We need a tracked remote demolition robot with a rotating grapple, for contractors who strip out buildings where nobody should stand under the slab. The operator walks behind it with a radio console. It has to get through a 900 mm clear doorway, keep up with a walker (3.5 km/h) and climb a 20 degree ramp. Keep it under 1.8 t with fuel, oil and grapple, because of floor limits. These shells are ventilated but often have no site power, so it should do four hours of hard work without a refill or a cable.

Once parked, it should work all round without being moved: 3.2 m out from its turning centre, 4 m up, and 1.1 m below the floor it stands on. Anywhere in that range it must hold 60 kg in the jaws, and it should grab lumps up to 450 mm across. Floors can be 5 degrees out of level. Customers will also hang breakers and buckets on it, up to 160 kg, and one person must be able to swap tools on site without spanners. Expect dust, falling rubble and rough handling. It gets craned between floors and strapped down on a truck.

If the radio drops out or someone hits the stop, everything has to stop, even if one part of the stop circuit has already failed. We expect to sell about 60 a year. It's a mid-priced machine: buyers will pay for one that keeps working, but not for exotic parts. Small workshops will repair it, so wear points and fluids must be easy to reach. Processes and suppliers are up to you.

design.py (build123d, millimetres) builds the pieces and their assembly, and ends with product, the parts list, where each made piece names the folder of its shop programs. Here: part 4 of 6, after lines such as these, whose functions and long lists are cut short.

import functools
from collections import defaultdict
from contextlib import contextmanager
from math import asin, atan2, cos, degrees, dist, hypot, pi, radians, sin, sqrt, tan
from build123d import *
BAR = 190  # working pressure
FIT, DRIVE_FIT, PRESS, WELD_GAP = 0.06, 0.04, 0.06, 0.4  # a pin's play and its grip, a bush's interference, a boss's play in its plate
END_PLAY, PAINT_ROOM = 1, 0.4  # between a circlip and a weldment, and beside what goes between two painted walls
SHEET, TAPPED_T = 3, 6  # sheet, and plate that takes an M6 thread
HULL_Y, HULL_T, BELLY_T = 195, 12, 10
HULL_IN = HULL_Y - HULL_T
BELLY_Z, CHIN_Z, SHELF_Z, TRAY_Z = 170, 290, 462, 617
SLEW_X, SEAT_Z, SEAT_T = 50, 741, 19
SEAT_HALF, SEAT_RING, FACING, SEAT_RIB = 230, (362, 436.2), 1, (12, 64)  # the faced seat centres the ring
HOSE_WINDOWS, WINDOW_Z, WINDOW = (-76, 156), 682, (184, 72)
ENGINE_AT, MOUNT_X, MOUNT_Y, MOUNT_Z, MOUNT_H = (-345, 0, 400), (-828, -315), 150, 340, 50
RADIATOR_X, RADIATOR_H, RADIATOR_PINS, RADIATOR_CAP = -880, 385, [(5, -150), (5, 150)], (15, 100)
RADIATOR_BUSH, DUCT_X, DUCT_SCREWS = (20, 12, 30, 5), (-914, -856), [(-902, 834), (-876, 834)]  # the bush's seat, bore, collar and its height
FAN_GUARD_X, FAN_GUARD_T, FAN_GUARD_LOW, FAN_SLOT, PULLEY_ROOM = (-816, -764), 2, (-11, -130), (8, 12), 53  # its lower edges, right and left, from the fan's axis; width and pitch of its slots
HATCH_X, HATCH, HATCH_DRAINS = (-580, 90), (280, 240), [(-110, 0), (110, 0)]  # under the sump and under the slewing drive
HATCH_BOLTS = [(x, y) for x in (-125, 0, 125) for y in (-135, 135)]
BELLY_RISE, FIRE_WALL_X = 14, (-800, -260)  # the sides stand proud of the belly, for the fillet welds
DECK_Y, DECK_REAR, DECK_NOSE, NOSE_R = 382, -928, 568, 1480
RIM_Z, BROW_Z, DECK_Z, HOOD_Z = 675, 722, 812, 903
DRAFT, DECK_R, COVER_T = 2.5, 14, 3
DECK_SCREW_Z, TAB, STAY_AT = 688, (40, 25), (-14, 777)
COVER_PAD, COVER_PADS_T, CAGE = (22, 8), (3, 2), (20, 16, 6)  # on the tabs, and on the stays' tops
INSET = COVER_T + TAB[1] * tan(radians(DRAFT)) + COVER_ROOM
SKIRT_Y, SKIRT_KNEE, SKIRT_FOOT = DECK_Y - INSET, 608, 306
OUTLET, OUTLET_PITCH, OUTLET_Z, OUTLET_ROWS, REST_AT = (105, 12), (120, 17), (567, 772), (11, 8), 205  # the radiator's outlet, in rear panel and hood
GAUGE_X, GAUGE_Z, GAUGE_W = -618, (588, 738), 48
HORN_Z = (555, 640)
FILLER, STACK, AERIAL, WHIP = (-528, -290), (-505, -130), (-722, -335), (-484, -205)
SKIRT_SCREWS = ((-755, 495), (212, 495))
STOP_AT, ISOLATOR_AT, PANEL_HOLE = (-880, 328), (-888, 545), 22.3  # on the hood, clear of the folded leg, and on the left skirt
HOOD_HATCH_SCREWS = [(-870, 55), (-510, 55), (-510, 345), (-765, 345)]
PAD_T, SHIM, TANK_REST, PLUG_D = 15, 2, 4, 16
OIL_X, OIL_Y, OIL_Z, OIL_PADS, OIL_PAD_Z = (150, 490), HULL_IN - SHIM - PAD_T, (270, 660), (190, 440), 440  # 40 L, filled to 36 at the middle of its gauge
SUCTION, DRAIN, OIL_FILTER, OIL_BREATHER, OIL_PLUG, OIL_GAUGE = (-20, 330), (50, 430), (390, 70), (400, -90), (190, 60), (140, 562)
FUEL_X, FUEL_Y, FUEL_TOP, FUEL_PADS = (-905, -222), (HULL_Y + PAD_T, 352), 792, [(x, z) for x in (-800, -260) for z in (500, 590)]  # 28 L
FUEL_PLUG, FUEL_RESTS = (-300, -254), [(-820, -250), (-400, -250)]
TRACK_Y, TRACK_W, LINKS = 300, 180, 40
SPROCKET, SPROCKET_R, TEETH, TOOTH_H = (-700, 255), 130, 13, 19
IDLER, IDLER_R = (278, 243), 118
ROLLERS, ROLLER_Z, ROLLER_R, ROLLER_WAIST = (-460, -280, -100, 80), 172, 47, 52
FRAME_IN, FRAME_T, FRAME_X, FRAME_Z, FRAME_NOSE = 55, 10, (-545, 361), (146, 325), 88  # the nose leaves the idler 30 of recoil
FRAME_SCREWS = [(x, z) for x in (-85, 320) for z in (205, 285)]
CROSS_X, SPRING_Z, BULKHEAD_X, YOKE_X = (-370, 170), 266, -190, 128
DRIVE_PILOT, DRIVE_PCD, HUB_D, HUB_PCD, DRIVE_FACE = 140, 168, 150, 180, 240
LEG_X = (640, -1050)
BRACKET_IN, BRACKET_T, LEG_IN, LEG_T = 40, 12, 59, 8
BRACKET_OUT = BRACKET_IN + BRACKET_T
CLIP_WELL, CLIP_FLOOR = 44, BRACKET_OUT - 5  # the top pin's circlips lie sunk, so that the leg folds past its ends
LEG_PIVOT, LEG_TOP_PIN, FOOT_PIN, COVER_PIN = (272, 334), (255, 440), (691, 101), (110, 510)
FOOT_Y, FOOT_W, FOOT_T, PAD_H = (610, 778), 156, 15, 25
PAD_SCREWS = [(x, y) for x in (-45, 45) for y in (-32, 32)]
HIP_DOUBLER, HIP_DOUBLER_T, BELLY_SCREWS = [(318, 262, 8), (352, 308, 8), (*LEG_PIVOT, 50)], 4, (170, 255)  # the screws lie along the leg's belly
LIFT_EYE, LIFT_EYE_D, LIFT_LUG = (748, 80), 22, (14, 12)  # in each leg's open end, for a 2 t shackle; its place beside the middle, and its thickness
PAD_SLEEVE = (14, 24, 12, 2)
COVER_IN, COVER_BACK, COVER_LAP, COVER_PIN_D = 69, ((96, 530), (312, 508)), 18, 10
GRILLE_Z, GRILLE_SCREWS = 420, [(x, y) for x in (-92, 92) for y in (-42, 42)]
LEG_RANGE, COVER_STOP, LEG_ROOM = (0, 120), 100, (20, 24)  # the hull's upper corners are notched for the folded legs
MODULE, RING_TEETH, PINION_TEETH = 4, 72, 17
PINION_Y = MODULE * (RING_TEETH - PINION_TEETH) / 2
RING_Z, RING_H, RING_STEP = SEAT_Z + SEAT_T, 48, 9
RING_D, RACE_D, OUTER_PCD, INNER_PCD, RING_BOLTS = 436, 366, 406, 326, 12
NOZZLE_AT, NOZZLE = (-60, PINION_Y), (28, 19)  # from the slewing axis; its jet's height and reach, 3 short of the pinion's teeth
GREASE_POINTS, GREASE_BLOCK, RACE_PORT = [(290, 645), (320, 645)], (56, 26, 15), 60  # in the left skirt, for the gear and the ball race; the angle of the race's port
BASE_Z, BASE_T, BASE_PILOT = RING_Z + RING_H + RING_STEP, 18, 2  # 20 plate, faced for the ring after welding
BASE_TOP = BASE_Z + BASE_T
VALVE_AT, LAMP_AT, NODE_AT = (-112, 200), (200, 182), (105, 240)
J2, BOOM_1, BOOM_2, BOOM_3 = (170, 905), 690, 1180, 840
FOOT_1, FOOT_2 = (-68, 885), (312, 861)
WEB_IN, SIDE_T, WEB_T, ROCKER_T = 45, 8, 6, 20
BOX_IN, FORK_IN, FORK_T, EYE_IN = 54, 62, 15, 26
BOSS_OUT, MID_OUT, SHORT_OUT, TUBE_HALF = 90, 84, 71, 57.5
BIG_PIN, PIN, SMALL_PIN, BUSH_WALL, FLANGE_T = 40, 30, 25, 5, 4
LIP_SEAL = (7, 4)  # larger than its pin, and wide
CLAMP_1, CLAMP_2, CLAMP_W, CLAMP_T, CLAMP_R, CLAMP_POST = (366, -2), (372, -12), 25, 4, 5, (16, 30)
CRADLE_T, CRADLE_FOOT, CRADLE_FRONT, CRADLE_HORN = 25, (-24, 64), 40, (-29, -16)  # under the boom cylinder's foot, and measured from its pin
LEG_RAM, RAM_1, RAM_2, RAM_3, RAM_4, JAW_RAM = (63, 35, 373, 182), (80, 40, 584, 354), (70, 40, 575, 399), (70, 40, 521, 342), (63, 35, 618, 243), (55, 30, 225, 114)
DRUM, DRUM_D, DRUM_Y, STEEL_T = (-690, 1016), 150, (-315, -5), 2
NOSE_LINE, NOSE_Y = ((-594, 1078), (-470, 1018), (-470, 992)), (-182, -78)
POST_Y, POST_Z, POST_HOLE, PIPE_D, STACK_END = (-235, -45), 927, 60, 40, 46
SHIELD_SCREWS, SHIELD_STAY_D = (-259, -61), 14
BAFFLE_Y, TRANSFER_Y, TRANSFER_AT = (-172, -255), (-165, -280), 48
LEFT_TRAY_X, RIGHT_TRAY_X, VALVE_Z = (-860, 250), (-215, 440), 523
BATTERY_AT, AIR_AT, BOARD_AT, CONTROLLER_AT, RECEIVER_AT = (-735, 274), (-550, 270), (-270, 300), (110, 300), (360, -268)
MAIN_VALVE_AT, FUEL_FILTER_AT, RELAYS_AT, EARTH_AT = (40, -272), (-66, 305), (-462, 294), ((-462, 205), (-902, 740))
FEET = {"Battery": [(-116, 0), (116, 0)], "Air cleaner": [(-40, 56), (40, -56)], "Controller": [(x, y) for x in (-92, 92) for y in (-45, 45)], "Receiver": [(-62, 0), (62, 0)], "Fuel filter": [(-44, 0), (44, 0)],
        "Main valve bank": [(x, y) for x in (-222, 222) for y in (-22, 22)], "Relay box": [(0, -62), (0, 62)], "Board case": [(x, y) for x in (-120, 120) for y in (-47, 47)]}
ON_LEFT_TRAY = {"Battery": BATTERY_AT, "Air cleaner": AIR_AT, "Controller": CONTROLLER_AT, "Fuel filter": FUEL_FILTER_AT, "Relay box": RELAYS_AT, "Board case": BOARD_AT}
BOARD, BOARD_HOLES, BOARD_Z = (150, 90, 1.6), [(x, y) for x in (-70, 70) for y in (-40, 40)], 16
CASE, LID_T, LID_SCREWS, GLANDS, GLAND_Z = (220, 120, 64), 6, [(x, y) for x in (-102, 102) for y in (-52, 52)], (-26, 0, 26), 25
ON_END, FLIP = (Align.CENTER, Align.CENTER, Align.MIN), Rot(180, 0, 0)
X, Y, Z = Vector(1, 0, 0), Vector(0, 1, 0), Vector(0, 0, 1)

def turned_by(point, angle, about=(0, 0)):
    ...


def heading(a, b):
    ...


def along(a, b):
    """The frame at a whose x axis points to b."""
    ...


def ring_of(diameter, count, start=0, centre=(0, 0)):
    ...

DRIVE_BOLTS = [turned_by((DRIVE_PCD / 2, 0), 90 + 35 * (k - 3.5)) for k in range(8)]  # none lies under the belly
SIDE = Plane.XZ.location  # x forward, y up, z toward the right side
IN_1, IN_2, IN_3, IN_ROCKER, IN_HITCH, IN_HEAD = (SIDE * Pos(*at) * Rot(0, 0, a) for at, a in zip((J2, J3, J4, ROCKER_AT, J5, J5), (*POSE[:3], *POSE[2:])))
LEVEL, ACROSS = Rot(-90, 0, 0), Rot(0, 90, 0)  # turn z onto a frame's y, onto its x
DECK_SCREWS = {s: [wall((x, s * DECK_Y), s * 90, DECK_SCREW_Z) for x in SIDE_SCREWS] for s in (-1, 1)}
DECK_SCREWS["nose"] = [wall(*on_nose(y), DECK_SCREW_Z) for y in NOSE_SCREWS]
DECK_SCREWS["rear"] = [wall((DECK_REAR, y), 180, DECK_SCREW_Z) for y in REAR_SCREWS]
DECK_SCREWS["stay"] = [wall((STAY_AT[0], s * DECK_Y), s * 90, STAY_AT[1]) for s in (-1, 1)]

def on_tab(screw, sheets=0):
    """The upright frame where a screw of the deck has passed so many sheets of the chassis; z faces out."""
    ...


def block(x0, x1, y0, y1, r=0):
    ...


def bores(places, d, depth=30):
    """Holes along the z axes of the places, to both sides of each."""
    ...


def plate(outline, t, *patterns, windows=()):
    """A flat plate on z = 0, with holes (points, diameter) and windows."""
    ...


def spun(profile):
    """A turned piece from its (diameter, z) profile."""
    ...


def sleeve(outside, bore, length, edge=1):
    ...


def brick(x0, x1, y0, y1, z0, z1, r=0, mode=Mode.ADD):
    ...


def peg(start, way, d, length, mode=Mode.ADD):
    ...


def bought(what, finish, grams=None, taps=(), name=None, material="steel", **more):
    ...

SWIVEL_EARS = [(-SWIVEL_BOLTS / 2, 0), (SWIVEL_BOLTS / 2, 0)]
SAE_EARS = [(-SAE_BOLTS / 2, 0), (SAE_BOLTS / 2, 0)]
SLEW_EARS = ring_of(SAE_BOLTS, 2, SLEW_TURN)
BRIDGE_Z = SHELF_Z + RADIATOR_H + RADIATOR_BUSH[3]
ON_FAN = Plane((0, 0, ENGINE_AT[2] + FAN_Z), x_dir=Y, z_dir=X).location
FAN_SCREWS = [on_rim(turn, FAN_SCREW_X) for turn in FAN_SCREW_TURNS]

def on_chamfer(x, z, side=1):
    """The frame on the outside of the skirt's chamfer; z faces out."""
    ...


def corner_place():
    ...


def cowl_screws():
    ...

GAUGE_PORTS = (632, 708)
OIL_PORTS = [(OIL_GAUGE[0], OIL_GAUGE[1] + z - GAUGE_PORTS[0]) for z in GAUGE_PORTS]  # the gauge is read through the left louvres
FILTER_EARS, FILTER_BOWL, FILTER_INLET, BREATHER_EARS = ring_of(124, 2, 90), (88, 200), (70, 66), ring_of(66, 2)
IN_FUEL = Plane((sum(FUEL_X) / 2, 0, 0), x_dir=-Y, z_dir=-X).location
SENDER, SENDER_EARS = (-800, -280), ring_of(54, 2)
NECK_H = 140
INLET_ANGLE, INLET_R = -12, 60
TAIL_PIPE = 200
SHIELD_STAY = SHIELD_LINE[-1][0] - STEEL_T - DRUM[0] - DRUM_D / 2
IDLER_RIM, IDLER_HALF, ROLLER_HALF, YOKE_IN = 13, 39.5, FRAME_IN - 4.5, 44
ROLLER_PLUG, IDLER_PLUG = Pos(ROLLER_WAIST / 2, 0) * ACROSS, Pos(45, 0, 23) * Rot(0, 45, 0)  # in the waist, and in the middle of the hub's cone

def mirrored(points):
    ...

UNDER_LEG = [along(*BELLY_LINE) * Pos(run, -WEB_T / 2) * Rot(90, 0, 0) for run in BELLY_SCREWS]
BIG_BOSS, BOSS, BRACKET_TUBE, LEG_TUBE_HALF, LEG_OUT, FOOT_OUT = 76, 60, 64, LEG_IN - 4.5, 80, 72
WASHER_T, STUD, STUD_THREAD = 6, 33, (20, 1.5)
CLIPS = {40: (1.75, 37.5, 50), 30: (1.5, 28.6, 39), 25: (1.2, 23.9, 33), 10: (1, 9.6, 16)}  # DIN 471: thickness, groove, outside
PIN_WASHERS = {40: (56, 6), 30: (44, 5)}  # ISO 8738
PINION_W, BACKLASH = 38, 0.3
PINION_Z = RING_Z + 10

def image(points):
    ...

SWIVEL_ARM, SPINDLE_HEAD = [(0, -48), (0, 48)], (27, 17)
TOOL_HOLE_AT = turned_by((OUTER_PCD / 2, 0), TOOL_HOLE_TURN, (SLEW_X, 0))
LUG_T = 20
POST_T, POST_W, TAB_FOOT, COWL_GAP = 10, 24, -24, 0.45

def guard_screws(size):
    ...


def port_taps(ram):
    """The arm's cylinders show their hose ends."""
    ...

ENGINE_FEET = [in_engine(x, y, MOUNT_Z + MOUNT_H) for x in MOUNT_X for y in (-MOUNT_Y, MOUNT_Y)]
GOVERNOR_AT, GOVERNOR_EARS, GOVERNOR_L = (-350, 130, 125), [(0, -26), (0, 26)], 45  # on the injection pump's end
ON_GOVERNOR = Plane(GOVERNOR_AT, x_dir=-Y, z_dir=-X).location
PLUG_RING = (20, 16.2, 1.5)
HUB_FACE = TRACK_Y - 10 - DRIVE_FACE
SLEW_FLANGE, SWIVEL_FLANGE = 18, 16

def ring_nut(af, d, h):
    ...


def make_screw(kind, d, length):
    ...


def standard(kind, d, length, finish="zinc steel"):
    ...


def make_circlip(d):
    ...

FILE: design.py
def make_lip_seal(d):
    """Its lip is drawn as it sits on the pin."""
    outside, back, run = d + LIP_SEAL[0], LIP_SEAL[1] - 0.2, d - FIT
    return spun([(outside - 1, 0), (outside, 0.5), (outside, back), (d + 1.5, back), (run, 1.2), (run, 0.8), (d + 2, 0.4), (d + 3.5, 2.4), (outside - 2, 2.4), (outside - 2, 0)])


for size, (thick, _, _) in CLIPS.items():
    bought(f"shaft circlip DIN 471 {size} x {thick}", "zinc steel", round(size**2 / 220, 1), name=f"Circlip {size}", material="spring steel", flexible=True)(lambda size=size: make_circlip(size))
for size in (PIN, BIG_PIN):
    bought(f"lip seal {size} x {size + LIP_SEAL[0]} x {LIP_SEAL[1]}, steel case, NBR", "black rubber", size // 10, name=f"Lip seal {size}", material="rubber NBR")(lambda size=size: make_lip_seal(size))
for size, (outside, thick) in PIN_WASHERS.items():
    bought(f"pin washer ISO 8738 {size} x {outside} x {thick}", "zinc steel", size * thick // 4, name=f"Pin washer {size}")(lambda s=(outside, size + 0.2, thick): sleeve(*s, 0.5))


@bought("heavy washer DIN 6340 21 x 50 x 6", "zinc steel", 75)
def make_heavy_washer():
    return sleeve(50, 21, WASHER_T, 0.8)


def lock_nut(af, d):
    """The collar holds the nylon ring."""
    with BuildPart() as nut:
        add(ring_nut(af, d, 0.9 * d))
        add(spun([(d, 0), (0.94 * af, 0), (0.94 * af, 0.9 * d), (0.8 * af, 1.2 * d), (d, 1.2 * d)]))
    return nut.part


@bought("ISO10511 M20x1.5", "zinc steel")
def make_pin_nut():
    return lock_nut(30, 20)


@bought("ISO7040 M12", "zinc steel")
def make_roller_nut():
    return lock_nut(18, 12)


@bought("ISO7040 M6", "zinc steel")
def make_cowl_nut():
    return lock_nut(10, 6)


@bought("ISO7089 M12", "blackened steel")
def make_adapter_washer():
    return sleeve(24, 13, 2.5, 0.2)


@bought("hexagon weld nut DIN 929 M6", "steel", 3, threads=[{"male": False, "d": 6, "pitch": 1, "from": (0, 0, 0), "to": (0, 0, 5)}])
def make_weld_nut():
    return ring_nut(11, 6, 5)


CAGE_THREAD = Vector(0, sin(radians(DRAFT)), cos(radians(DRAFT)))


@bought("weld cage nut M6, self-locking, cage 20 x 16 x 6; the nut floats 1.5 each way", "steel", 8, threads=[{"male": False, "d": 6, "pitch": 1, "from": (0, 0, 0), "to": tuple(CAGE_THREAD * CAGE[2])}])
def make_cage_nut():
    """The nut has tipped to its screw, and is drawn as one with its cage"""
    x, y, h = CAGE[0] / 2, CAGE[1] / 2, CAGE[2]
    with BuildPart() as nut:
        brick(-x, x, -y, y, 0, 1, 2)
        brick(-7, 7, -y, y, 0, h)
        bores([Plane((0, 0, 0), z_dir=CAGE_THREAD).location], 6, 2 * h)
    return nut.part


for thick in COVER_PADS_T:
    bought(f"self-adhesive rubber washer {COVER_PAD[1]} x {COVER_PAD[0]} x {thick}, EPDM", "black rubber", thick / 2, name=f"Cover pad {thick}", material="rubber EPDM")(lambda thick=thick: sleeve(*COVER_PAD, thick, 0.2))


@bought("hollow screw M6 x 20 with sealing ring, for the sight gauge", "zinc steel", 5, threads=[{"male": True, "d": 6, "pitch": 1, "from": (0, 0, -20), "to": (0, 0, -9)}])
def make_hollow_screw():
    with BuildPart() as screw:
        add(make_screw("ISO4017", 6, 20))
        peg((0, 0, -20), Z, 2.5, 16, Mode.SUBTRACT)
        peg((-3, 0, -5.5), X, 2, 6, Mode.SUBTRACT)
    return screw.part


@bought("battery clamp with two MIDI fuses, 30 A and 70 A", "red plastic", 90, material="PA6")
def make_battery_fuse():
    return plate(block(-14, 50, -14, 14, 5), 17, ([(0, 0)], 18))


COVER_WASHER = (18, 6.4, 1.6)


@bought("wide washer 6.4 x 18 x 1.6, stainless", "stainless steel", 2.8, material="stainless steel")
def make_cover_washer():
    return sleeve(*COVER_WASHER, 0.2)


@bought("large washer 8.4 x 40 x 2", "zinc steel", 19)
def make_pinion_washer():
    return sleeve(40, 8.4, 2, 0.2)


# ---------------------------------------------------------------- how it goes together, in order

places, bodies, joins, open_steps = defaultdict(list), {"frame": []}, [], [[]]
joints, stops, loops, couples, followers, drives, cables = [], [], [], [], [], [], []


def spot(frame, *point):
    return [round(v, 3) for v in (frame * Pos(*point)).position]


def way_of(frame, way=Z):
    return [round(v, 5) + 0.0 for v in Vector(spot(frame, *(Vector(way) * 1000))) / 1000 - frame.position / 1000]


def copy_of(piece, body, at):
    places[piece].append(at)
    bodies.setdefault(body, []).append(name := f"{piece}-{len(places[piece])}")
    return name


def step(names, way=Z, travel=400, path=None, **more):
    open_steps[-1].append({"put": names, **({"path": path} if path else {} if more.get("in_place") else {"from": list(way), "travel": travel}), **more})
    return names


def put(piece, body, *ats, way=None, travel=400, **more):
    """Copies of a piece; each comes along its own z axis, or along way. Those that come alike share a step."""
    names, by_way = [copy_of(piece, body, at) for at in ats], defaultdict(list)
    for name, at in zip(names, ats):
        by_way[tuple(round(v, 3) + 0.0 for v in (way_of(at) if way is None else way))].append((name, at))
    for alike in by_way.values():
        step([name for name, _ in alike], way_of(alike[0][1]) if way is None else way, travel, **more)
    return names


def unit(*parts, **how):
    """The parts (piece, body, place) of a bought unit, in one step."""
    return step([copy_of(*part) for part in parts], **how)


@contextmanager
def group(name, way=Z, travel=600, path=None):
    open_steps.append([])
    yield
    steps = open_steps.pop()
    open_steps[-1].append({"group": name, "steps": steps})
    step(["@" + name], way, travel, path)


def join(kind, these, those):
    joins.extend([a, b, kind] for a in these for b in those)


def weld(these, *those):  # MAG fillet welds; TIG on the stainless silencer
    join("weld", these, [name for names in those for name in names])


def screws(kind, d, length, body, frame, points, z=0, finish="zinc steel", travel=0, **how):
    """Screws of class 8.8 (10.9 in rings and drives); in tapped holes they are set with locking fluid."""
    return put(standard(kind, d, length, finish), body, *[frame * Pos(*p, z) for p in points], travel=travel or length + 5, **how)


def outward(frame, at, z):
    """On both sides of a link's middle plane, z from it, facing out."""
    return frame * Pos(*at, z), frame * Pos(*at, -z) * FLIP


def sides(frame, z, t):
    return frame * Pos(0, 0, z), frame * Pos(0, 0, -z - t)


def sealed_bush(size, body, ats, seats, **how):
    for at, seat in zip(ats, seats):
        join("press", bush_copy := put(f"Bush {size}", body, at, **how), [seat])
        join("press", put(f"Lip seal {size}", body, at, **how), bush_copy)


def bushes(size, body, frame, at, half, seats):
    sealed_bush(size, body, outward(frame, at, half), seats * 2, travel=45)


def nipple(body, frame, at, turn, d):
    put("Grease nipple", body, frame * Pos(*at) * Rot(0, 0, turn) * Pos(d / 2, 0) * ACROSS, travel=15)


def stud(piece, body, frame, at, half):
    join("press", put(piece, body, frame * Pos(*at), travel=2 * half + 2 * STUD), [pin_seats[tuple(spot(frame, *at))]])
    put("Heavy washer", body, *outward(frame, at, half), travel=35)
    put("Pin nut", body, *outward(frame, at, half + WASHER_T), travel=STUD)


def clipped(piece, d, body, frame, at, half, seats, washers=False, back=False):
    """The pin is driven into the first of its seats; from the back, into the second."""
    pin = put(piece, body, frame * Pos(*at) * (FLIP if back else Pos()), travel=2 * half + 30)
    join("press", pin, [seats[back]])
    if washers:
        put(f"Pin washer {d}", body, *outward(frame, at, half + 0.05), travel=20)
    join("snap", put(f"Circlip {d}", body, *outward(frame, at, half + END_PLAY + 0.05 + washers * PIN_WASHERS.get(d, (0, 0))[1]), travel=15), pin)
    return pin


def bossed(plates, body, frame, piece, at, z):
    """A boss through each of two side plates."""
    names = put(piece, body, *outward(frame, at, z), travel=90)
    joins.extend([a, b, "weld"] for a, b in zip(names, plates))
    pin_seats.setdefault(tuple(spot(frame, *at)), names[0])
    return names


pin_seats = {}


def hinge(name, on, frame, at=(0, 0), limits=None, moves=None):
    joints.append({"name": name, "type": "hinge", "on": on, "moves": moves or name, "at": spot(frame, *at), "axis": way_of(frame), **({"range": list(limits)} if limits else {})})


def ram(title, name, size, on, works, frame, foot, eye, flip=True, guards=(), ears=("", ""), way=Y):
    """A cylinder from its foot on one body to its eye on another, both in the frame, with its guards."""
    length, base = dist(foot, eye), frame * along(foot, eye) * (FLIP if flip else Pos())
    halves = {"barrel": base, "rod": base * Pos(length, 0)}
    with group(f"{name} cylinder", way_of(base, way), 600 if way == X else 350):
        names = unit(*[(f"{title} {half}", f"{name} {half}", at) for half, at in halves.items()])
        put("Ram hose end", f"{name} barrel", *[base * Plane(mouth, x_dir=Z, z_dir=-X).location for _, mouth, *_ in port_taps(size)], travel=20)
        for guard_size, (half, at), ear in sorted(zip(guards, halves.items(), ears), key=lambda g: g[0][0]):
            piece, inner = f"{name.capitalize()} {half} guard", guard_size == min(guards)
            with group(piece.lower(), way_of(base, -X if inner and half == "barrel" else Y)):
                channel = put(piece, f"{name} {half}", at)
                if ear:
                    weld(put(ear, f"{name} {half}", *outward(at * Rot(0, 0, 180 * (half == "rod")), (0, 0), guard_size[0])), channel)
            screws("ISO7380", 5, 8, f"{name} {half}", at * Pos(0, guard_size[1] + SHEET) * LEVEL, guard_screws(guard_size), finish="blackened steel")
    hinge(f"{name} barrel", on, frame, foot)
    joints.append({"name": f"{name} rod", "type": "slide", "on": f"{name} barrel", "moves": f"{name} rod", "at": spot(frame, *eye), "axis": way_of(base, X), "range": [round(size[2] - length - 1, 1), round(size[2] + size[3] - length + 1, 1)]})
    loops.append({"between": [f"{name} rod", works], "at": spot(frame, *eye), "axis": way_of(frame)})
    ram_frames[name] = base
    return names


ram_frames = {}


def lever(pivot, foot, eye):
    return abs(dist(pivot, foot) * sin(radians(heading(foot, pivot) - heading(foot, eye))))


def drive(joint, by, size, arm, speed, **more):
    """Rated is the cylinder's pull and peak its push, on its lever as drawn."""
    force = lambda area: round(BAR / 10 * pi / 4 * area * arm / 1000, -1)
    drives.append({"joint": joint, "by": by, "rated": force(size[0] ** 2 - size[1] ** 2), "peak": force(size[0] ** 2), "speed": speed, "brake": True, **more})


HAND = {-1: "right", 1: "left"}
LEGS = {f"{end} {HAND[s]} leg": Plane((x, 0, 0), x_dir=s * Y, z_dir=s * X).location for end, x in zip(("front", "rear"), LEG_X) for s in (-1, 1)}


BANKS = {"main": Pos(*MAIN_VALVE_AT, VALVE_Z), **{HAND[s]: Pos(VALVE_AT[0], s * VALVE_AT[1], BASE_TOP) * Rot(0, 0, 180) for s in HAND}}


def lengthwise(s, y, t):
    """A plate t thick that stands along the machine, y from its middle on the side s."""
    return Pos(0, s * y + (s > 0) * t) * SIDE


def facing(s, x, y, z):
    """z points out of the side s, y up."""
    return Plane((x, s * y, z), x_dir=-s * X, z_dir=s * Y).location


def weld_nuts(body, ats, depth, sheet):
    """Behind a sheet, in line with the screws that enter at these places."""
    weld(put("Weld nut", body, *[at * Pos(0, 0, -depth) * FLIP for at in ats], travel=12), sheet)


def through_stay(at):
    return at.position.Z < STAY_AT[1] - 1 and abs(at.position.X - STAY_AT[0]) < 1


def cage_nuts(ats, sheets, sheet):
    weld(put("Cage nut", "frame", *[on_tab(at, sheets) * FLIP for at in ats], travel=12), sheet)


def cover_pads(ats, sheets, sheet):
    join("glue", put(f"Cover pad {COVER_PADS_T[sheets]}", "frame", *[on_tab(at, sheets) for at in ats], travel=12), sheet)


def weld_chassis():
    belly = put("Belly", "frame", SIDE, way=Z)
    hull = {s: put("Hull side", "frame", lengthwise(s, HULL_IN, HULL_T), way=s * Y) for s in HAND}
    weld(belly, *hull.values())
    for s in HAND:
        weld(put("Engine bracket", "frame", *[Pos(x, s * MOUNT_Y, MOUNT_Z - 12) * Rot(0, 0, 90 - 90 * s) for x in MOUNT_X], travel=500), hull[s])
        weld(put("Drive ring", "frame", facing(s, SPROCKET[0], HULL_Y, SPROCKET[1])), hull[s])
        cross = put("Cross member", "frame", *[facing(s, x, HULL_Y, 250) for x in CROSS_X])
        with group(f"{HAND[s]} track frame", s * Y):
            walls = [put("Inner track wall", "frame", lengthwise(s, TRACK_Y - FRAME_IN - FRAME_T, FRAME_T), way=s * Y)]
            rails = lambda y: put("Yoke rail", "frame", *[Pos(0, 0, IDLER[1] + z) * lengthwise(s, y, FRAME_T) for z in (-36, 36)], way=s * Y)
            weld(rails(TRACK_Y - FRAME_IN), walls[0])
            inner = put("Spring bulkhead", "frame", Plane((BULKHEAD_X - 15, s * TRACK_Y, SPRING_Z), x_dir=Y, z_dir=X).location, way=s * Y)
            with group(f"{HAND[s]} outer wall", s * Y):
                outer_rails = rails(TRACK_Y + FRAME_IN - FRAME_T)
                walls.append(put("Outer track wall", "frame", lengthwise(s, TRACK_Y + FRAME_IN, FRAME_T), way=s * Y))
                weld(outer_rails, walls[1])
            weld(inner + put("Track frame top", "frame", Pos(0, s * TRACK_Y, FRAME_Z[1] - 12)), *walls)
        weld(cross, hull[s], walls[0])
    for end, x in zip(("front", "rear"), LEG_X):
        frame, ahead = LEGS[f"{end} left leg"], 1 if x > 0 else -1
        with group(f"{end} bracket", ahead * X):
            web = put("Bracket web", "frame", frame)
            plates = [put("Bracket plate", "frame", at, way=s * X)[0] for at, s in zip(sides(frame, BRACKET_IN, BRACKET_T), (1, -1))]
            weld(web, plates)
            for s in HAND:
                leg = f"{end} {HAND[s]} leg"
                weld(tube := put("Bracket tube", "frame", LEGS[leg] * Pos(*LEG_PIVOT, -LEG_TUBE_HALF) * Rot(0, 0, -90), travel=130), plates)
                leg_seats[leg] = tube, bossed(plates[::s], "frame", LEGS[leg], "Bracket boss", LEG_TOP_PIN, EYE_IN), plates[::s]
        weld([plates[x > 0]], *hull.values())
    shelves = put("Front shelf", "frame", Pos(0, 0, SHELF_Z - SHEET)) + put("Rear shelf", "frame", Pos(0, 0, SHELF_Z - TAPPED_T))
    seat = put("Ring seat", "frame", Pos(SLEW_X, 0, SEAT_Z))
    weld(shelves + seat, *hull.values())
    weld(put("Seat rib", "frame", *[Plane((SLEW_X + s * SEAT_HALF, 0, SEAT_Z), x_dir=s * Y, z_dir=s * X).location for s in (1, -1)]), seat)
    weld(put("Deck rest", "frame", *[Pos(SLEW_X + x, y + 5) * SIDE for x, y in image(mirrored([(REST_AT, REST_AT)]))], way=Z), seat)
    skirts = {s: put(f"{HAND[s].capitalize()} skirt", "frame", Pos(), way=s * Y) for s in HAND}
    front, rear = put("Front panel", "frame", Pos()), put("Rear panel", "frame", Pos())
    weld(front, shelves[:1])
    weld(rear, shelves[1:], *skirts.values())
    for s in HAND:
        weld(skirts[s], hull[s])
        weld_nuts("frame", [on_chamfer(*at, s) for at in SKIRT_SCREWS], SHEET, skirts[s])
        z = TRAY_Z if s > 0 else VALVE_Z - TAPPED_T
        weld(put(f"{HAND[s].capitalize()} tray", "frame", Pos(0, 0, z), path=[[0, 0, 712 - z], [0, s * 300, 0]]), hull[s], skirts[s])
        weld(stay := put("Deck stay", "frame", facing(s, STAY_AT[0], SKIRT_Y - 2 * SHEET, 0), path=[[0, -s * 5, 0], [0, 0, 300]]), skirts[s])
        cage_nuts([at for at in DECK_SCREWS[s] if not through_stay(at)], 1, skirts[s])
        cage_nuts([*filter(through_stay, DECK_SCREWS[s]), DECK_SCREWS["stay"][s > 0]], 2, stay)
        cover_pads(DECK_SCREWS[s], 0, skirts[s])
        cover_pads([DECK_SCREWS["stay"][s > 0]], 1, stay)
    for row, panel in (("nose", front), ("rear", rear)):
        cage_nuts(DECK_SCREWS[row], 1, panel)
        cover_pads(DECK_SCREWS[row], 0, panel)
    weld(put("Grease block", "frame", facing(1, 0, SKIRT_Y - SHEET - GREASE_BLOCK[2], 0), way=-Y, travel=40), skirts[1])
    weld(put("Fire wall", "frame", lengthwise(-1, HULL_IN + (HULL_T - SHEET) / 2, SHEET), way=Z), hull[-1])
    for s in HAND:
        weld(put("Duct cheek", "frame", lengthwise(s, HULL_IN, TAPPED_T), way=Z), shelves[1:], rear)
        join("snap", put("Window grommet", "frame", *[facing(s, x, HULL_Y, WINDOW_Z) for x in HOSE_WINDOWS], path=[[0, s * 70, 0], [0, 0, 300]]), hull[s])


leg_seats = {}


def drain_plug(shell, at):
    """Under a tank's floor."""
    weld(put("Drain boss", "frame", under := Pos(*at) * FLIP, travel=40), shell)
    put("Plug ring", "frame", under * Pos(0, 0, PAD_T), travel=20)
    put("Drain plug", "frame", under * Pos(0, 0, PAD_T + PLUG_RING[2]), travel=20)


def sight_gauge(ports):
    put("Level gauge", "frame", ports[0])
    put("Hollow screw", "frame", *[at * Pos(0, 0, 11) for at in ports], travel=25)


def fit_tanks():
    with group("oil tank", path=[[0, 0, 72], [-760, 0, 0], [0, 0, 700]]):
        shell = put("Oil tank shell", "frame", SIDE)
        weld(put("Suction pipe", "frame", Pos(OIL_X[0] + 15, *SUCTION) * Rot(0, -90, 0)), shell)
        weld(put("Drain pipe", "frame", Pos(OIL_X[0] + 15, *DRAIN) * Rot(0, -90, 0)), shell)
        front = put("Oil tank front", "frame", Plane.YZ.offset(OIL_X[1] - SHEET).location, way=X)
        weld(front, shell)
        weld_nuts("frame", ports := [Plane.YZ.offset(OIL_X[1]).location * Pos(*at) for at in OIL_PORTS], SHEET, front)
        walls = {s: put("Oil tank side", "frame", lengthwise(s, OIL_Y - SHEET, SHEET), way=s * Y) for s in HAND}
        weld(put("Oil tank lid", "frame", Pos(0, 0, OIL_Z[1] - TAPPED_T)), shell, front, *walls.values())
        for s in HAND:
            weld(walls[s], shell, front, put("Tank pad", "frame", *[facing(s, x, OIL_Y, OIL_PAD_Z) for x in OIL_PADS]))
        drain_plug(shell, (*OIL_PLUG, OIL_Z[0]))
        sight_gauge(ports)
    for s in HAND:
        for x, path in zip(OIL_PADS, ([[0, 0, -222], [0, -s * 200, 0], [0, 0, -200]], [[0, 0, 400]])):
            put("Tank shim", "frame", facing(s, x, OIL_Y + PAD_T, OIL_PAD_Z), path=path)
        screws("ISO4017", 10, 25, "frame", facing(s, 0, HULL_Y, OIL_PAD_Z), [(-s * x, 0) for x in OIL_PADS])
    for piece, at, ears in (("Return filter", OIL_FILTER, FILTER_EARS), ("Oil breather", OIL_BREATHER, BREATHER_EARS)):
        put(piece, "frame", lid := Pos(*at, OIL_Z[1]))
        screws("ISO4762", 6, 12, "frame", lid, ears, 6)
    join("glue", put("Tank rest", "frame", *[Pos(*at, SHELF_Z) for at in FUEL_RESTS]), ["Right skirt-1"])
    with group("fuel tank"):
        shell = put("Fuel tank shell", "frame", IN_FUEL)
        ports = [facing(-1, GAUGE_X, FUEL_Y[1], z) for z in GAUGE_PORTS]
        weld_nuts("frame", ports, SHEET, shell)
        inner = put("Fuel tank wall", "frame", IN_FUEL, way=Z)
        half = (FUEL_X[1] - FUEL_X[0]) / 2
        ends = [put("Fuel tank end", "frame", at, way=s * X)[0] for at, s in zip(sides(IN_FUEL, half, SHEET), (-1, 1))]
        lid = put("Fuel tank lid", "frame", Pos(0, 0, FUEL_TOP))
        weld(inner, shell, put("Tank pad", "frame", *[facing(1, x, -FUEL_Y[0], z) for x, z in FUEL_PADS]))
        weld(ends + lid, shell, inner)
        neck = put("Filler neck", "frame", Pos(*FILLER, FUEL_TOP + TAPPED_T))
        weld(neck + ends, lid)
        drain_plug(shell, (*FUEL_PLUG, SHELF_Z + TANK_REST))
        sight_gauge(ports)
    screws("ISO4017", 10, 25, "frame", facing(1, 0, -HULL_IN, 0), [(-x, z) for x, z in FUEL_PADS])
    put("Fuel sender", "frame", sender := Pos(*SENDER, FUEL_TOP + TAPPED_T))
    screws("ISO4762", 6, 12, "frame", sender, SENDER_EARS, 6)
    return neck


def fit_track(s):
    side, middle = HAND[s], Pos(0, s * TRACK_Y) * SIDE
    track, idler = f"{side} track", f"{side} idler"
    face = facing(s, SPROCKET[0], DRIVE_FACE, SPROCKET[1])
    motor = unit(("Travel motor", "frame", face), ("Travel hub", track, face), way=s * Y)
    screws("ISO4017", 10, 70, "frame", face * Rot(0, 180, 0), DRIVE_BOLTS, DRIVE_FACE - HULL_IN, path=[[0, -s * 160, 0], [0, 0, 700]])
    sprocket = put("Sprocket", track, face * Pos(0, 0, HUB_FACE))
    screws("ISO4017", 10, 30, track, face, ring_of(HUB_PCD, 9), HUB_FACE + 20, "blackened steel")
    put("Tensioner", "frame", Pos(BULKHEAD_X, s * TRACK_Y, SPRING_Z) * ACROSS, path=[[16, 0, 0], [0, 0, -200]])
    for k, x in enumerate(ROLLERS, 1):
        with group(roller := f"{side} roller {k}", -Z, 150):
            bushes(30, roller, middle, (x, ROLLER_Z), ROLLER_HALF, put("Roller", roller, centre := middle * Pos(x, ROLLER_Z)))
            put("Roller axle", "frame", centre)
            put("Oil plug", roller, centre * ROLLER_PLUG, travel=15)
        hinge(roller, "frame", middle, (x, ROLLER_Z))
    screws("ISO4017", 12, 150, "frame", facing(s, 0, TRACK_Y + FRAME_IN + FRAME_T, ROLLER_Z), [(-s * x, 0) for x in ROLLERS], finish="blackened steel")
    put("Roller nut", "frame", *[facing(s, x, TRACK_Y - FRAME_IN - FRAME_T, ROLLER_Z) * FLIP for x in ROLLERS], path=[[0, -s * 22, 0], [0, 0, -150]])
    with group(f"{side} yoke", path=[[187, 0, 0], [0, 0, -400]]):
        bridge = put("Yoke bridge", "frame", Plane((YOKE_X, s * TRACK_Y, SPRING_Z), x_dir=Y, z_dir=X).location)
        weld([put("Yoke arm", "frame", at, way=k * Y)[0] for at, k in zip(sides(middle * Pos(*IDLER), YOKE_IN, 10), (-1, 1))], bridge)
        with group(idler, X):
            bushes(30, idler, middle, IDLER, IDLER_HALF, wheel_copy := put("Idler", idler, middle * Pos(*IDLER)))
            put("Oil plug", idler, middle * Pos(*IDLER) * IDLER_PLUG, travel=15)
        put("Idler axle", "frame", middle * Pos(*IDLER))
    belt = put("Rubber track", "frame", middle, in_place="opened")  # endless, it is levered on with the grease let out of the tensioner, and runs round
    put("Track cover", "frame", lengthwise(s, TRACK_Y + FRAME_IN + FRAME_T, SHEET), way=s * Y)
    put(standard("ISO7380", 6, 12, "blackened steel"), "frame", *[facing(s, x, TRACK_Y + FRAME_IN + FRAME_T + SHEET, z) for x, z in FRAME_SCREWS], travel=20)
    hinge(track, "frame", middle * FLIP, (SPROCKET[0], -SPROCKET[1]))
    hinge(idler, "frame", middle * FLIP, (IDLER[0], -IDLER[1]))
    couples.append({"follows": idler, "drive": track, "between": sprocket + wheel_copy, "belt": belt[0]})
    drives.append({"joint": track, "by": motor, "rated": 750, "peak": 900, "speed": 430, "brake": True})  # 4 km/h

def fit_leg(leg, frame):
    tube, top_bosses, bracket = leg_seats[leg]
    outside = {"back": frame.position.X * way_of(frame)[0] < 0}  # the pins go in from the machine's ends
    bushes(40, "frame", frame, LEG_PIVOT, LEG_TUBE_HALF, tube)
    nipple("frame", frame, LEG_PIVOT, -90, BRACKET_TUBE)
    by = ram("Leg cylinder", leg, LEG_RAM, "frame", leg, frame, LEG_TOP_PIN, FOOT_PIN, way=X)
    clipped("Bracket pin", PIN, "frame", frame, LEG_TOP_PIN, CLIP_FLOOR, top_bosses, **outside)
    with group(leg, way_of(frame * along(LEG_TOP_PIN, FOOT_PIN), X), 620):
        sole = frame * Pos(sum(FOOT_Y) / 2, 0) * LEVEL
        foot = put("Foot plate", leg, sole * Pos(0, 0, PAD_H))
        webs = put("Leg belly", leg, frame, way=Z)
        plates = [put("Leg side", leg, at, way=way_of(frame, k * Z))[0] for at, k in zip(sides(frame, LEG_IN, LEG_T), (1, -1))]
        lug = put("Lifting lug", leg, frame * Pos(0, 0, LIFT_LUG[0]), way=Z)
        webs += (back := put("Leg back", leg, frame, way=Z))
        weld(lug, foot, back)
        weld(plates, foot, webs)
        hips = bossed(plates, leg, frame, "Leg boss", LEG_PIVOT, LEG_IN)
        for at, k, plate_copy in zip(sides(frame, LEG_IN + LEG_T, HIP_DOUBLER_T), (1, -1), plates):
            weld(put("Hip doubler", leg, at, way=way_of(frame, k * Z), travel=40), [plate_copy])
        put(standard("ISO7380", 6, 8), leg, *[frame * at for at in UNDER_LEG], travel=15)
        ankles = bossed(plates, leg, frame, "Foot boss", FOOT_PIN, EYE_IN)
        put("Foot pad", leg, sole, way=-Z)
        put("Pad sleeve", leg, *[sole * FLIP * Pos(*at, PAD_SLEEVE[2] - PAD_H) for at in PAD_SCREWS], travel=30)
        screws("ISO4017", 8, 25, leg, sole * FLIP, PAD_SCREWS, sum(PAD_SLEEVE[2:]) - PAD_H)
    clipped("Leg pin", BIG_PIN, leg, frame, LEG_PIVOT, LEG_OUT, hips, True, **outside)
    clipped("Foot pin", PIN, leg, frame, FOOT_PIN, FOOT_OUT, ankles, True, **outside)
    with group(cover := f"{leg} cover"):
        top = put("Leg cover top", cover, frame)
        weld([put("Leg cover side", cover, at, way=way_of(frame, k * Z))[0] for at, k in zip(sides(frame, COVER_IN, SHEET), (1, -1))], top)
    put("Cover spacer", "frame", *outward(frame, COVER_PIN, BRACKET_OUT + 0.25), way=way_of(frame, -X), travel=60)
    pin = clipped("Cover pin", COVER_PIN_D, "frame", frame, COVER_PIN, COVER_IN + SHEET, bracket, **outside)
    join("press", pin, [bracket[not outside["back"]]])
    hinge(leg, "frame", frame, LEG_PIVOT, LEG_RANGE)
    hinge(cover, "frame", frame, COVER_PIN, (0, COVER_STOP))
    stops.append({"joint": cover, "at": COVER_STOP, "between": top + bracket[:1]})
    followers.append({"joint": cover, "between": top + back, "toward": -1})
    drive(leg, by, LEG_RAM, lever(LEG_PIVOT, LEG_TOP_PIN, FOOT_PIN), 30)


def fit_slewing():
    """The motor with its pinion, and the swivel, go in through the belly and are bolted from below, so they come out with the turret in place."""
    seat, under = Pos(SLEW_X, 0, RING_Z), Pos(SLEW_X, 0, SEAT_Z)
    put("Grease nozzle", "frame", seat * Pos(*NOZZLE_AT, FACING), travel=50)
    put("Grease nipple", "frame", *[facing(1, x, SKIRT_Y - SHEET, z) for x, z in GREASE_POINTS], travel=15)
    rings = unit(("Outer slew ring", "frame", seat), ("Inner slew ring", "turret", seat))
    screws("ISO4762", 12, 50, "frame", seat, ring_of(OUTER_PCD, RING_BOLTS, 15), RING_H - 13)
    unit(("Swivel housing", "frame", under), ("Swivel spindle", "turret", under), path=[[0, 0, -190], [-20, -10, 0], [0, 0, -550]])
    screws("ISO4762", 10, 30, "frame", under * FLIP, SWIVEL_EARS, SWIVEL_FLANGE, path=[[0, 0, -240], [-30, 0, 0], [0, 0, -500]])
    axis = under * Pos(0, PINION_Y)
    with group("slewing drive", path=[[0, 0, -290], [0, -45, 0], [0, 0, -400]]):
        motor = unit(("Slew motor", "frame", axis), ("Slew shaft", "slew pinion", axis * PINION_PHASE))
        pinion = put("Slew pinion", "slew pinion", top := Pos(SLEW_X, PINION_Y, PINION_Z) * PINION_PHASE)
        put("Pinion washer", "slew pinion", top * Pos(0, 0, PINION_W))
        screws("ISO4017", 8, 20, "slew pinion", top, [(0, 0)], PINION_W + 2)
    screws("ISO4762", 12, 35, "frame", axis * FLIP, [(x, -y) for x, y in SLEW_EARS], SLEW_FLANGE, path=[[0, 0, -290], [0, -45, 0], [0, 0, -400]])
    hinge("slew", "frame", seat, moves="turret")
    hinge("slew pinion", "frame", top)
    couples.append({"follows": "slew pinion", "drive": "slew", "ratio": RING_TEETH / PINION_TEETH, "between": pinion + rings[1:]})
    drives.append({"joint": "slew", "by": motor, "rated": 2200, "peak": 2700, "speed": 36, "brake": True})  # 540 N m at the motor


PINION_PHASE = Rot(0, 0, 90)


def bolt_on(piece, body, at, feet=None, t=6, length=12, reach=200, **how):
    put(piece, body, at, **how)
    screws("ISO4762", 6, length, body, at, feet or FEET[piece], t, travel=reach)


def fit_power():
    put("Engine mount", "frame", *[Pos(x, s * MOUNT_Y, MOUNT_Z) for x in MOUNT_X for s in HAND], travel=40)
    with group("power unit", path=[[0, 0, 90], [-58, 0, 0], [0, 0, 700]]):
        put("Engine", "frame", engine := Pos(*ENGINE_AT))
        put("Pump", "frame", flange := engine * Plane.YZ.location)
        screws("ISO4017", 10, 30, "frame", flange, SAE_EARS, 12)
        bolt_on("Speed actuator", "frame", engine * ON_GOVERNOR, GOVERNOR_EARS, length=16, reach=21, path=[[-8, 0, 0], [0, 100, 0]])
    screws("ISO4017", 10, 25, "frame", engine, [p[:2] for p in ENGINE_FEET], ENGINE_FEET[0][2] + 12)
    cooler = Pos(RADIATOR_X, 0, SHELF_Z)
    join("press", put("Radiator bush", "frame", *[cooler * Pos(*at) for at in RADIATOR_PINS]), ["Rear shelf-1"])
    radiator = put("Radiator", "frame", cooler, path=[[0, 0, 12], [-20, 0, 0], [0, 0, 500]])
    join("press", put("Radiator bush", "frame", *[Pos(RADIATOR_X + x, y, BRIDGE_Z) * FLIP for x, y in RADIATOR_PINS], way=Z), radiator)
    put("Duct bridge", "frame", Pos())
    with group("fan guard", travel=420):
        weld(put("Fan guard rim", "frame", Pos()), put("Fan guard face", "frame", ON_FAN * Pos(0, 0, FAN_GUARD_X[1])))
    put(standard("ISO7380", 6, 12), "frame", *[at * Pos(0, 0, FAN_GUARD_T) for at in FAN_SCREWS], travel=20)
    for s in HAND:
        screws("ISO4762", 6, 8, "frame", facing(s, 0, HULL_IN + TAPPED_T + SHEET, 0), [(-s * x, z) for x, z in DUCT_SCREWS])
    on_tray = lambda at: Pos(*at, TRAY_Z + TAPPED_T)
    put(standard("ISO4017", 8, 10), "frame", on_tray(EARTH_AT[0]), facing(1, EARTH_AT[1][0], HULL_IN + TAPPED_T, EARTH_AT[1][1]), travel=20)  # earth bolts, on bare metal; the leads' lugs are left out
    panel = on_chamfer(*ISOLATOR_AT)
    put("Battery isolator", "frame", panel * Pos(0, 0, -SHEET), path=[way_of(panel, -50 * Z), [0, 0, 400]])
    put("Bulkhead nut", "frame", panel, travel=50)
    for piece, at in ON_LEFT_TRAY.items():
        bolt_on(piece, "frame", on_tray(at))
    join("clamp", put("Battery fuse", "frame", on_tray(BATTERY_AT) * Pos(75, -55, 158), travel=30), ["Battery-1"])
    bolt_on("Receiver", "frame", Pos(*RECEIVER_AT, VALVE_Z))
    bolt_on("Main valve bank", "frame", BANKS["main"], t=8, length=16, reach=320, path=[[0, 0, 146], [-10, -29, 0], [0, 0, 300]])
    put("Stop board", "frame", board := on_tray(BOARD_AT) * Pos(0, 0, BOARD_Z))
    screws("ISO4762", 3, 6, "frame", board, BOARD_HOLES, BOARD[2])
    put("Case lid", "frame", lid := on_tray(BOARD_AT) * Pos(0, 0, CASE[2]))
    screws("ISO4762", 4, 16, "frame", lid, LID_SCREWS, LID_T)
    nose = Plane((DECK_NOSE - INSET, 0, HORN_Z[0]), x_dir=Y, z_dir=X).location
    put("Horn", "frame", nose * Pos(0, 0, -SHEET - 0.04), path=[[-14, 0, 0], [0, 0, 400]])
    screws("ISO7380", 6, 12, "frame", nose, [(0, z - HORN_Z[0]) for z in HORN_Z])
    put(standard("ISO7380", 6, 8), "frame", *[on_chamfer(*at, s) for s in HAND for at in SKIRT_SCREWS], travel=15)
    for x in HATCH_X:
        put("Belly hatch", "frame", under := Pos(x, 0, BELLY_Z + BELLY_RISE - BELLY_T / 2) * FLIP)
        screws("ISO4017", 8, 16, "frame", under, HATCH_BOLTS, TAPPED_T)
    for x, s in zip(LEG_X, (1, -1)):
        put("Bracket grille", "frame", face := Plane((x + s * BRACKET_OUT, 0, GRILLE_Z), x_dir=s * Y, z_dir=s * X).location)
        screws("ISO7380", 6, 12, "frame", face, GRILLE_SCREWS, SHEET, "blackened steel")


def cover_screws(body, ats, length=16):
    put("Cover washer", body, *ats, travel=25)
    put(standard("ISO7380", 6, length), body, *[at * Pos(0, 0, COVER_WASHER[2]) for at in ats], travel=25)


def fit_deck(neck):
    right = corner_place()
    flip = lambda v: Vector(v.X, -v.Y, v.Z)
    nose = right.location, Plane(flip(right.offset(COVER_T).origin), x_dir=flip(right.x_dir), z_dir=-flip(right.z_dir)).location
    with group("front cover", X, 650):
        top = put("Front cover", "frame", Pos())
        corners = put("Nose corner", "frame", *nose, way=X)
        band, bevel = put("Nose band", "frame", Pos(), way=X), put("Nose bevel", "frame", Pos())
        weld(corners, top, band, bevel)
        weld(bevel, top, band)
    for s in HAND:
        put(f"{HAND[s].capitalize()} cover", "frame", Pos(), way=s * Y)
    with group("hood"):
        hood = put("Hood", "frame", Pos())
        weld(put("Hood slope", "frame", Pos()) + put("Hood back", "frame", Pos(), way=-X), hood)
        weld_nuts("frame", catches := [Pos(*at, HOOD_Z) for at in HOOD_HATCH_SCREWS], COVER_T, hood)
        put("Stop button", "frame", button := Pos(*STOP_AT, HOOD_Z))
        put("Bulkhead nut", "frame", button * FLIP * Pos(0, 0, COVER_T), travel=50)
    put("Hood hatch", "frame", Pos(0, 0, HOOD_Z))
    cover_screws("frame", [at * Pos(0, 0, COVER_T) for at in catches])
    join("magnet", put("Aerial", "frame", Pos(*AERIAL, HOOD_Z)) + put("Whip aerial", "frame", Pos(*WHIP, HOOD_Z)), hood)
    ats = [at for row in DECK_SCREWS.values() for at in row]
    cover_screws("frame", [at for at in ats if not through_stay(at)])
    cover_screws("frame", [at for at in ats if through_stay(at)], 20)
    join("snap", put("Fuel cap", "frame", Pos(*FILLER, FUEL_TOP + TAPPED_T + NECK_H)), neck)
    join("clamp", put("Exhaust clamp", "frame", Pos(*STACK, POST_Z - 14), travel=40), ["Engine-1"])
    with group("silencer"):
        drum = put("Silencer drum", "frame", Pos(DRUM[0], DRUM_Y[1], DRUM[1]) * SIDE * Rot(0, 0, INLET_ANGLE))
        weld(put("Inlet pipe", "frame", Pos(0, STACK[1]) * SIDE, way=way_of(SIDE, turned_by((1, 0), INLET_ANGLE))), drum)
        weld(put("Silencer foot", "frame", *[Pos(DRUM[0], y + s * 12 + (s > 0) * 5) * SIDE for y, s in zip(POST_Y, HAND)], way=-Z), drum)
        with group("baffles", -Y, 200):
            across = lambda y: Pos(DRUM[0], y, DRUM[1]) * SIDE
            transfer = put("Transfer pipe", "frame", across(TRANSFER_Y[0]) * Pos(0, TRANSFER_AT))
            baffles = put("Inlet baffle", "frame", across(BAFFLE_Y[0]), way=Y) + put("Outlet baffle", "frame", across(BAFFLE_Y[1]))
        weld(baffles, transfer, drum)
        stays = [Pos(DRUM[0] + DRUM_D / 2, y, DRUM[1]) * ACROSS for y in SHIELD_SCREWS]
        weld(put("Shield stay", "frame", *stays), drum)
        ends = put("Silencer outlet end", "frame", Pos(0, DRUM_Y[0]) * SIDE) + put("Silencer blind end", "frame", Pos(0, DRUM_Y[1] + STEEL_T) * SIDE, way=Y)
        weld(put("Tail pipe", "frame", Pos(DRUM[0], DRUM_Y[0] + TAIL_PIPE - 95, DRUM[1]) * SIDE), ends[:1], baffles[1:])
        shield = put("Heat shield", "frame", Pos(0, sum(DRUM_Y) / 2) * SIDE, way=Z)
        weld(ends, drum, shield)
        put(standard("ISO7380", 6, 12), "frame", *[at * Pos(0, 0, SHIELD_STAY + STEEL_T) for at in stays], travel=20)
        nose = put("Shield nose", "frame", Pos(0, sum(NOSE_Y) / 2) * SIDE, way=X)
        weld(put("Shield cheek", "frame", Pos(0, NOSE_Y[0]) * SIDE, Pos(0, NOSE_Y[1] + STEEL_T) * SIDE, way=X), nose, shield)
    for y, s in zip(POST_Y, HAND):
        screws("ISO4017", 8, 20, "frame", facing(s, DRUM[0], s * y + 17, POST_Z), [(0, 0)])


def mirror_frame(at):
    """The frame on the left that answers to one on the right; its y axis still points up."""
    flip = lambda v: Vector(v[0], -v[1], v[2])
    return Plane(flip(spot(at, 0, 0)), x_dir=-flip(way_of(at, X)), z_dir=flip(way_of(at))).location


def fit_turret():
    right = cowl_screws()
    fixings = {-1: right, 1: [mirror_frame(at) for at in right]}
    with group("turret"):
        base = put("Turret base", "turret", Pos(0, 0, BASE_Z))
        lugs = put("Turret lug", "turret", *sides(SIDE, FORK_IN - LUG_T, LUG_T), way=Z)
        bossed(lugs, "turret", SIDE, "Lug boss", FOOT_2, EYE_IN)
        cheeks = put("Turret cheek", "turret", *sides(SIDE, FORK_IN, FORK_T), way=Z)
        bossed(cheeks, "turret", SIDE, "Fork boss", J2, FORK_IN)
        cradles = put("Turret cradle", "turret", *sides(SIDE * Pos(*FOOT_1), FORK_IN - CRADLE_T, CRADLE_T), way=Z)
        anchor(cheeks, cradles, "turret", SIDE, "Long boss", FOOT_1)
        posts = put("Cowl post", "turret", *[f[0] * Pos(0, 0, -COVER_T - COWL_GAP - POST_T) for f in fixings.values()], way=Z)
        weld(lugs + cheeks + cradles + posts, base)
        joins.extend([a, b, "weld"] for a, b in zip(lugs + cradles, cheeks * 2))
    top = Pos(SLEW_X, 0, BASE_TOP)
    screws("ISO4762", 12, 40, "turret", top, ring_of(INNER_PCD, RING_BOLTS, 15))
    put("Swivel driver", "turret", top)
    screws("ISO4762", 6, 16, "turret", top, SWIVEL_ARM, 5)
    join("press", put("Blanking plug", "turret", Pos(*TOOL_HOLE_AT, BASE_TOP), travel=20), base)
    return fixings


def box_link(body, frame, side, z, webs, tubes, doublers, t):
    """Two side plates, each with its doublers welded on all round, on their tubes and with webs between them."""
    def side_plate(s):
        with group(f"{HAND[s]} side of {body}", s * Y, 400):
            outside = put(side, body, sides(frame, z, SIDE_T)[s > 0])
            inside = [put(piece, body, sides(frame, z - t, t)[s > 0], way=-s * Y)[0] for piece in doublers]
            weld(outside, inside)
        return outside + inside

    far = side_plate(1)
    inner = [put(piece, body, frame * Pos(*at, -TUBE_HALF) * Rot(0, 0, turn))[0] for piece, at, turn in tubes]
    strips = [put(piece, body, frame)[0] for piece in webs]
    plates, *cheeks = map(list, zip(side_plate(-1), far))
    weld(plates, inner, strips)
    return plates, inner, strips, cheeks


def anchor(plates, cheeks, body, frame, piece, at):
    """A cylinder's two bosses, welded to the side plates outside and to their doublers inside."""
    joins.extend([a, b, "weld"] for a, b in zip(bossed(plates, body, frame, piece, at, EYE_IN), cheeks))


def clamp_places(frame, at, z):
    """On the right and on the left of a boom; x points to its back, y out."""
    return [frame * Plane((*at, s * z), x_dir=Y, z_dir=s * X).location for s in (1, -1)]


CLAMPS = {"boom 1": clamp_places(IN_1, CLAMP_1, WEB_IN + SIDE_T), "boom 2": clamp_places(IN_2, CLAMP_2, FORK_IN)}


def clamp_posts(body, ats, plates):
    for at, plate_copy in zip(ats, plates):
        weld(put("Clamp post", body, at * LEVEL, travel=40), [plate_copy])


def hose_clamps(body, ats):
    for at, hand in zip(ats, HAND.values()):
        with group(f"{hand} hose clamp of {body}", way_of(at, Y), 80):
            strap = put("Hose clamp", body, at)
            for piece, turn in (("Tool hose liner", 0), ("Ram hose liner", 180)):
                join("glue", put(piece, body, at * Rot(0, turn, 0) * Pos(0, 0, -CLAMP_W / 2), way=way_of(at, -Y), travel=60), strap)
        screws("ISO4762", 8, 20, body, at * LEVEL, [(0, 0)], CLAMP_POST[1] + CLAMP_T)
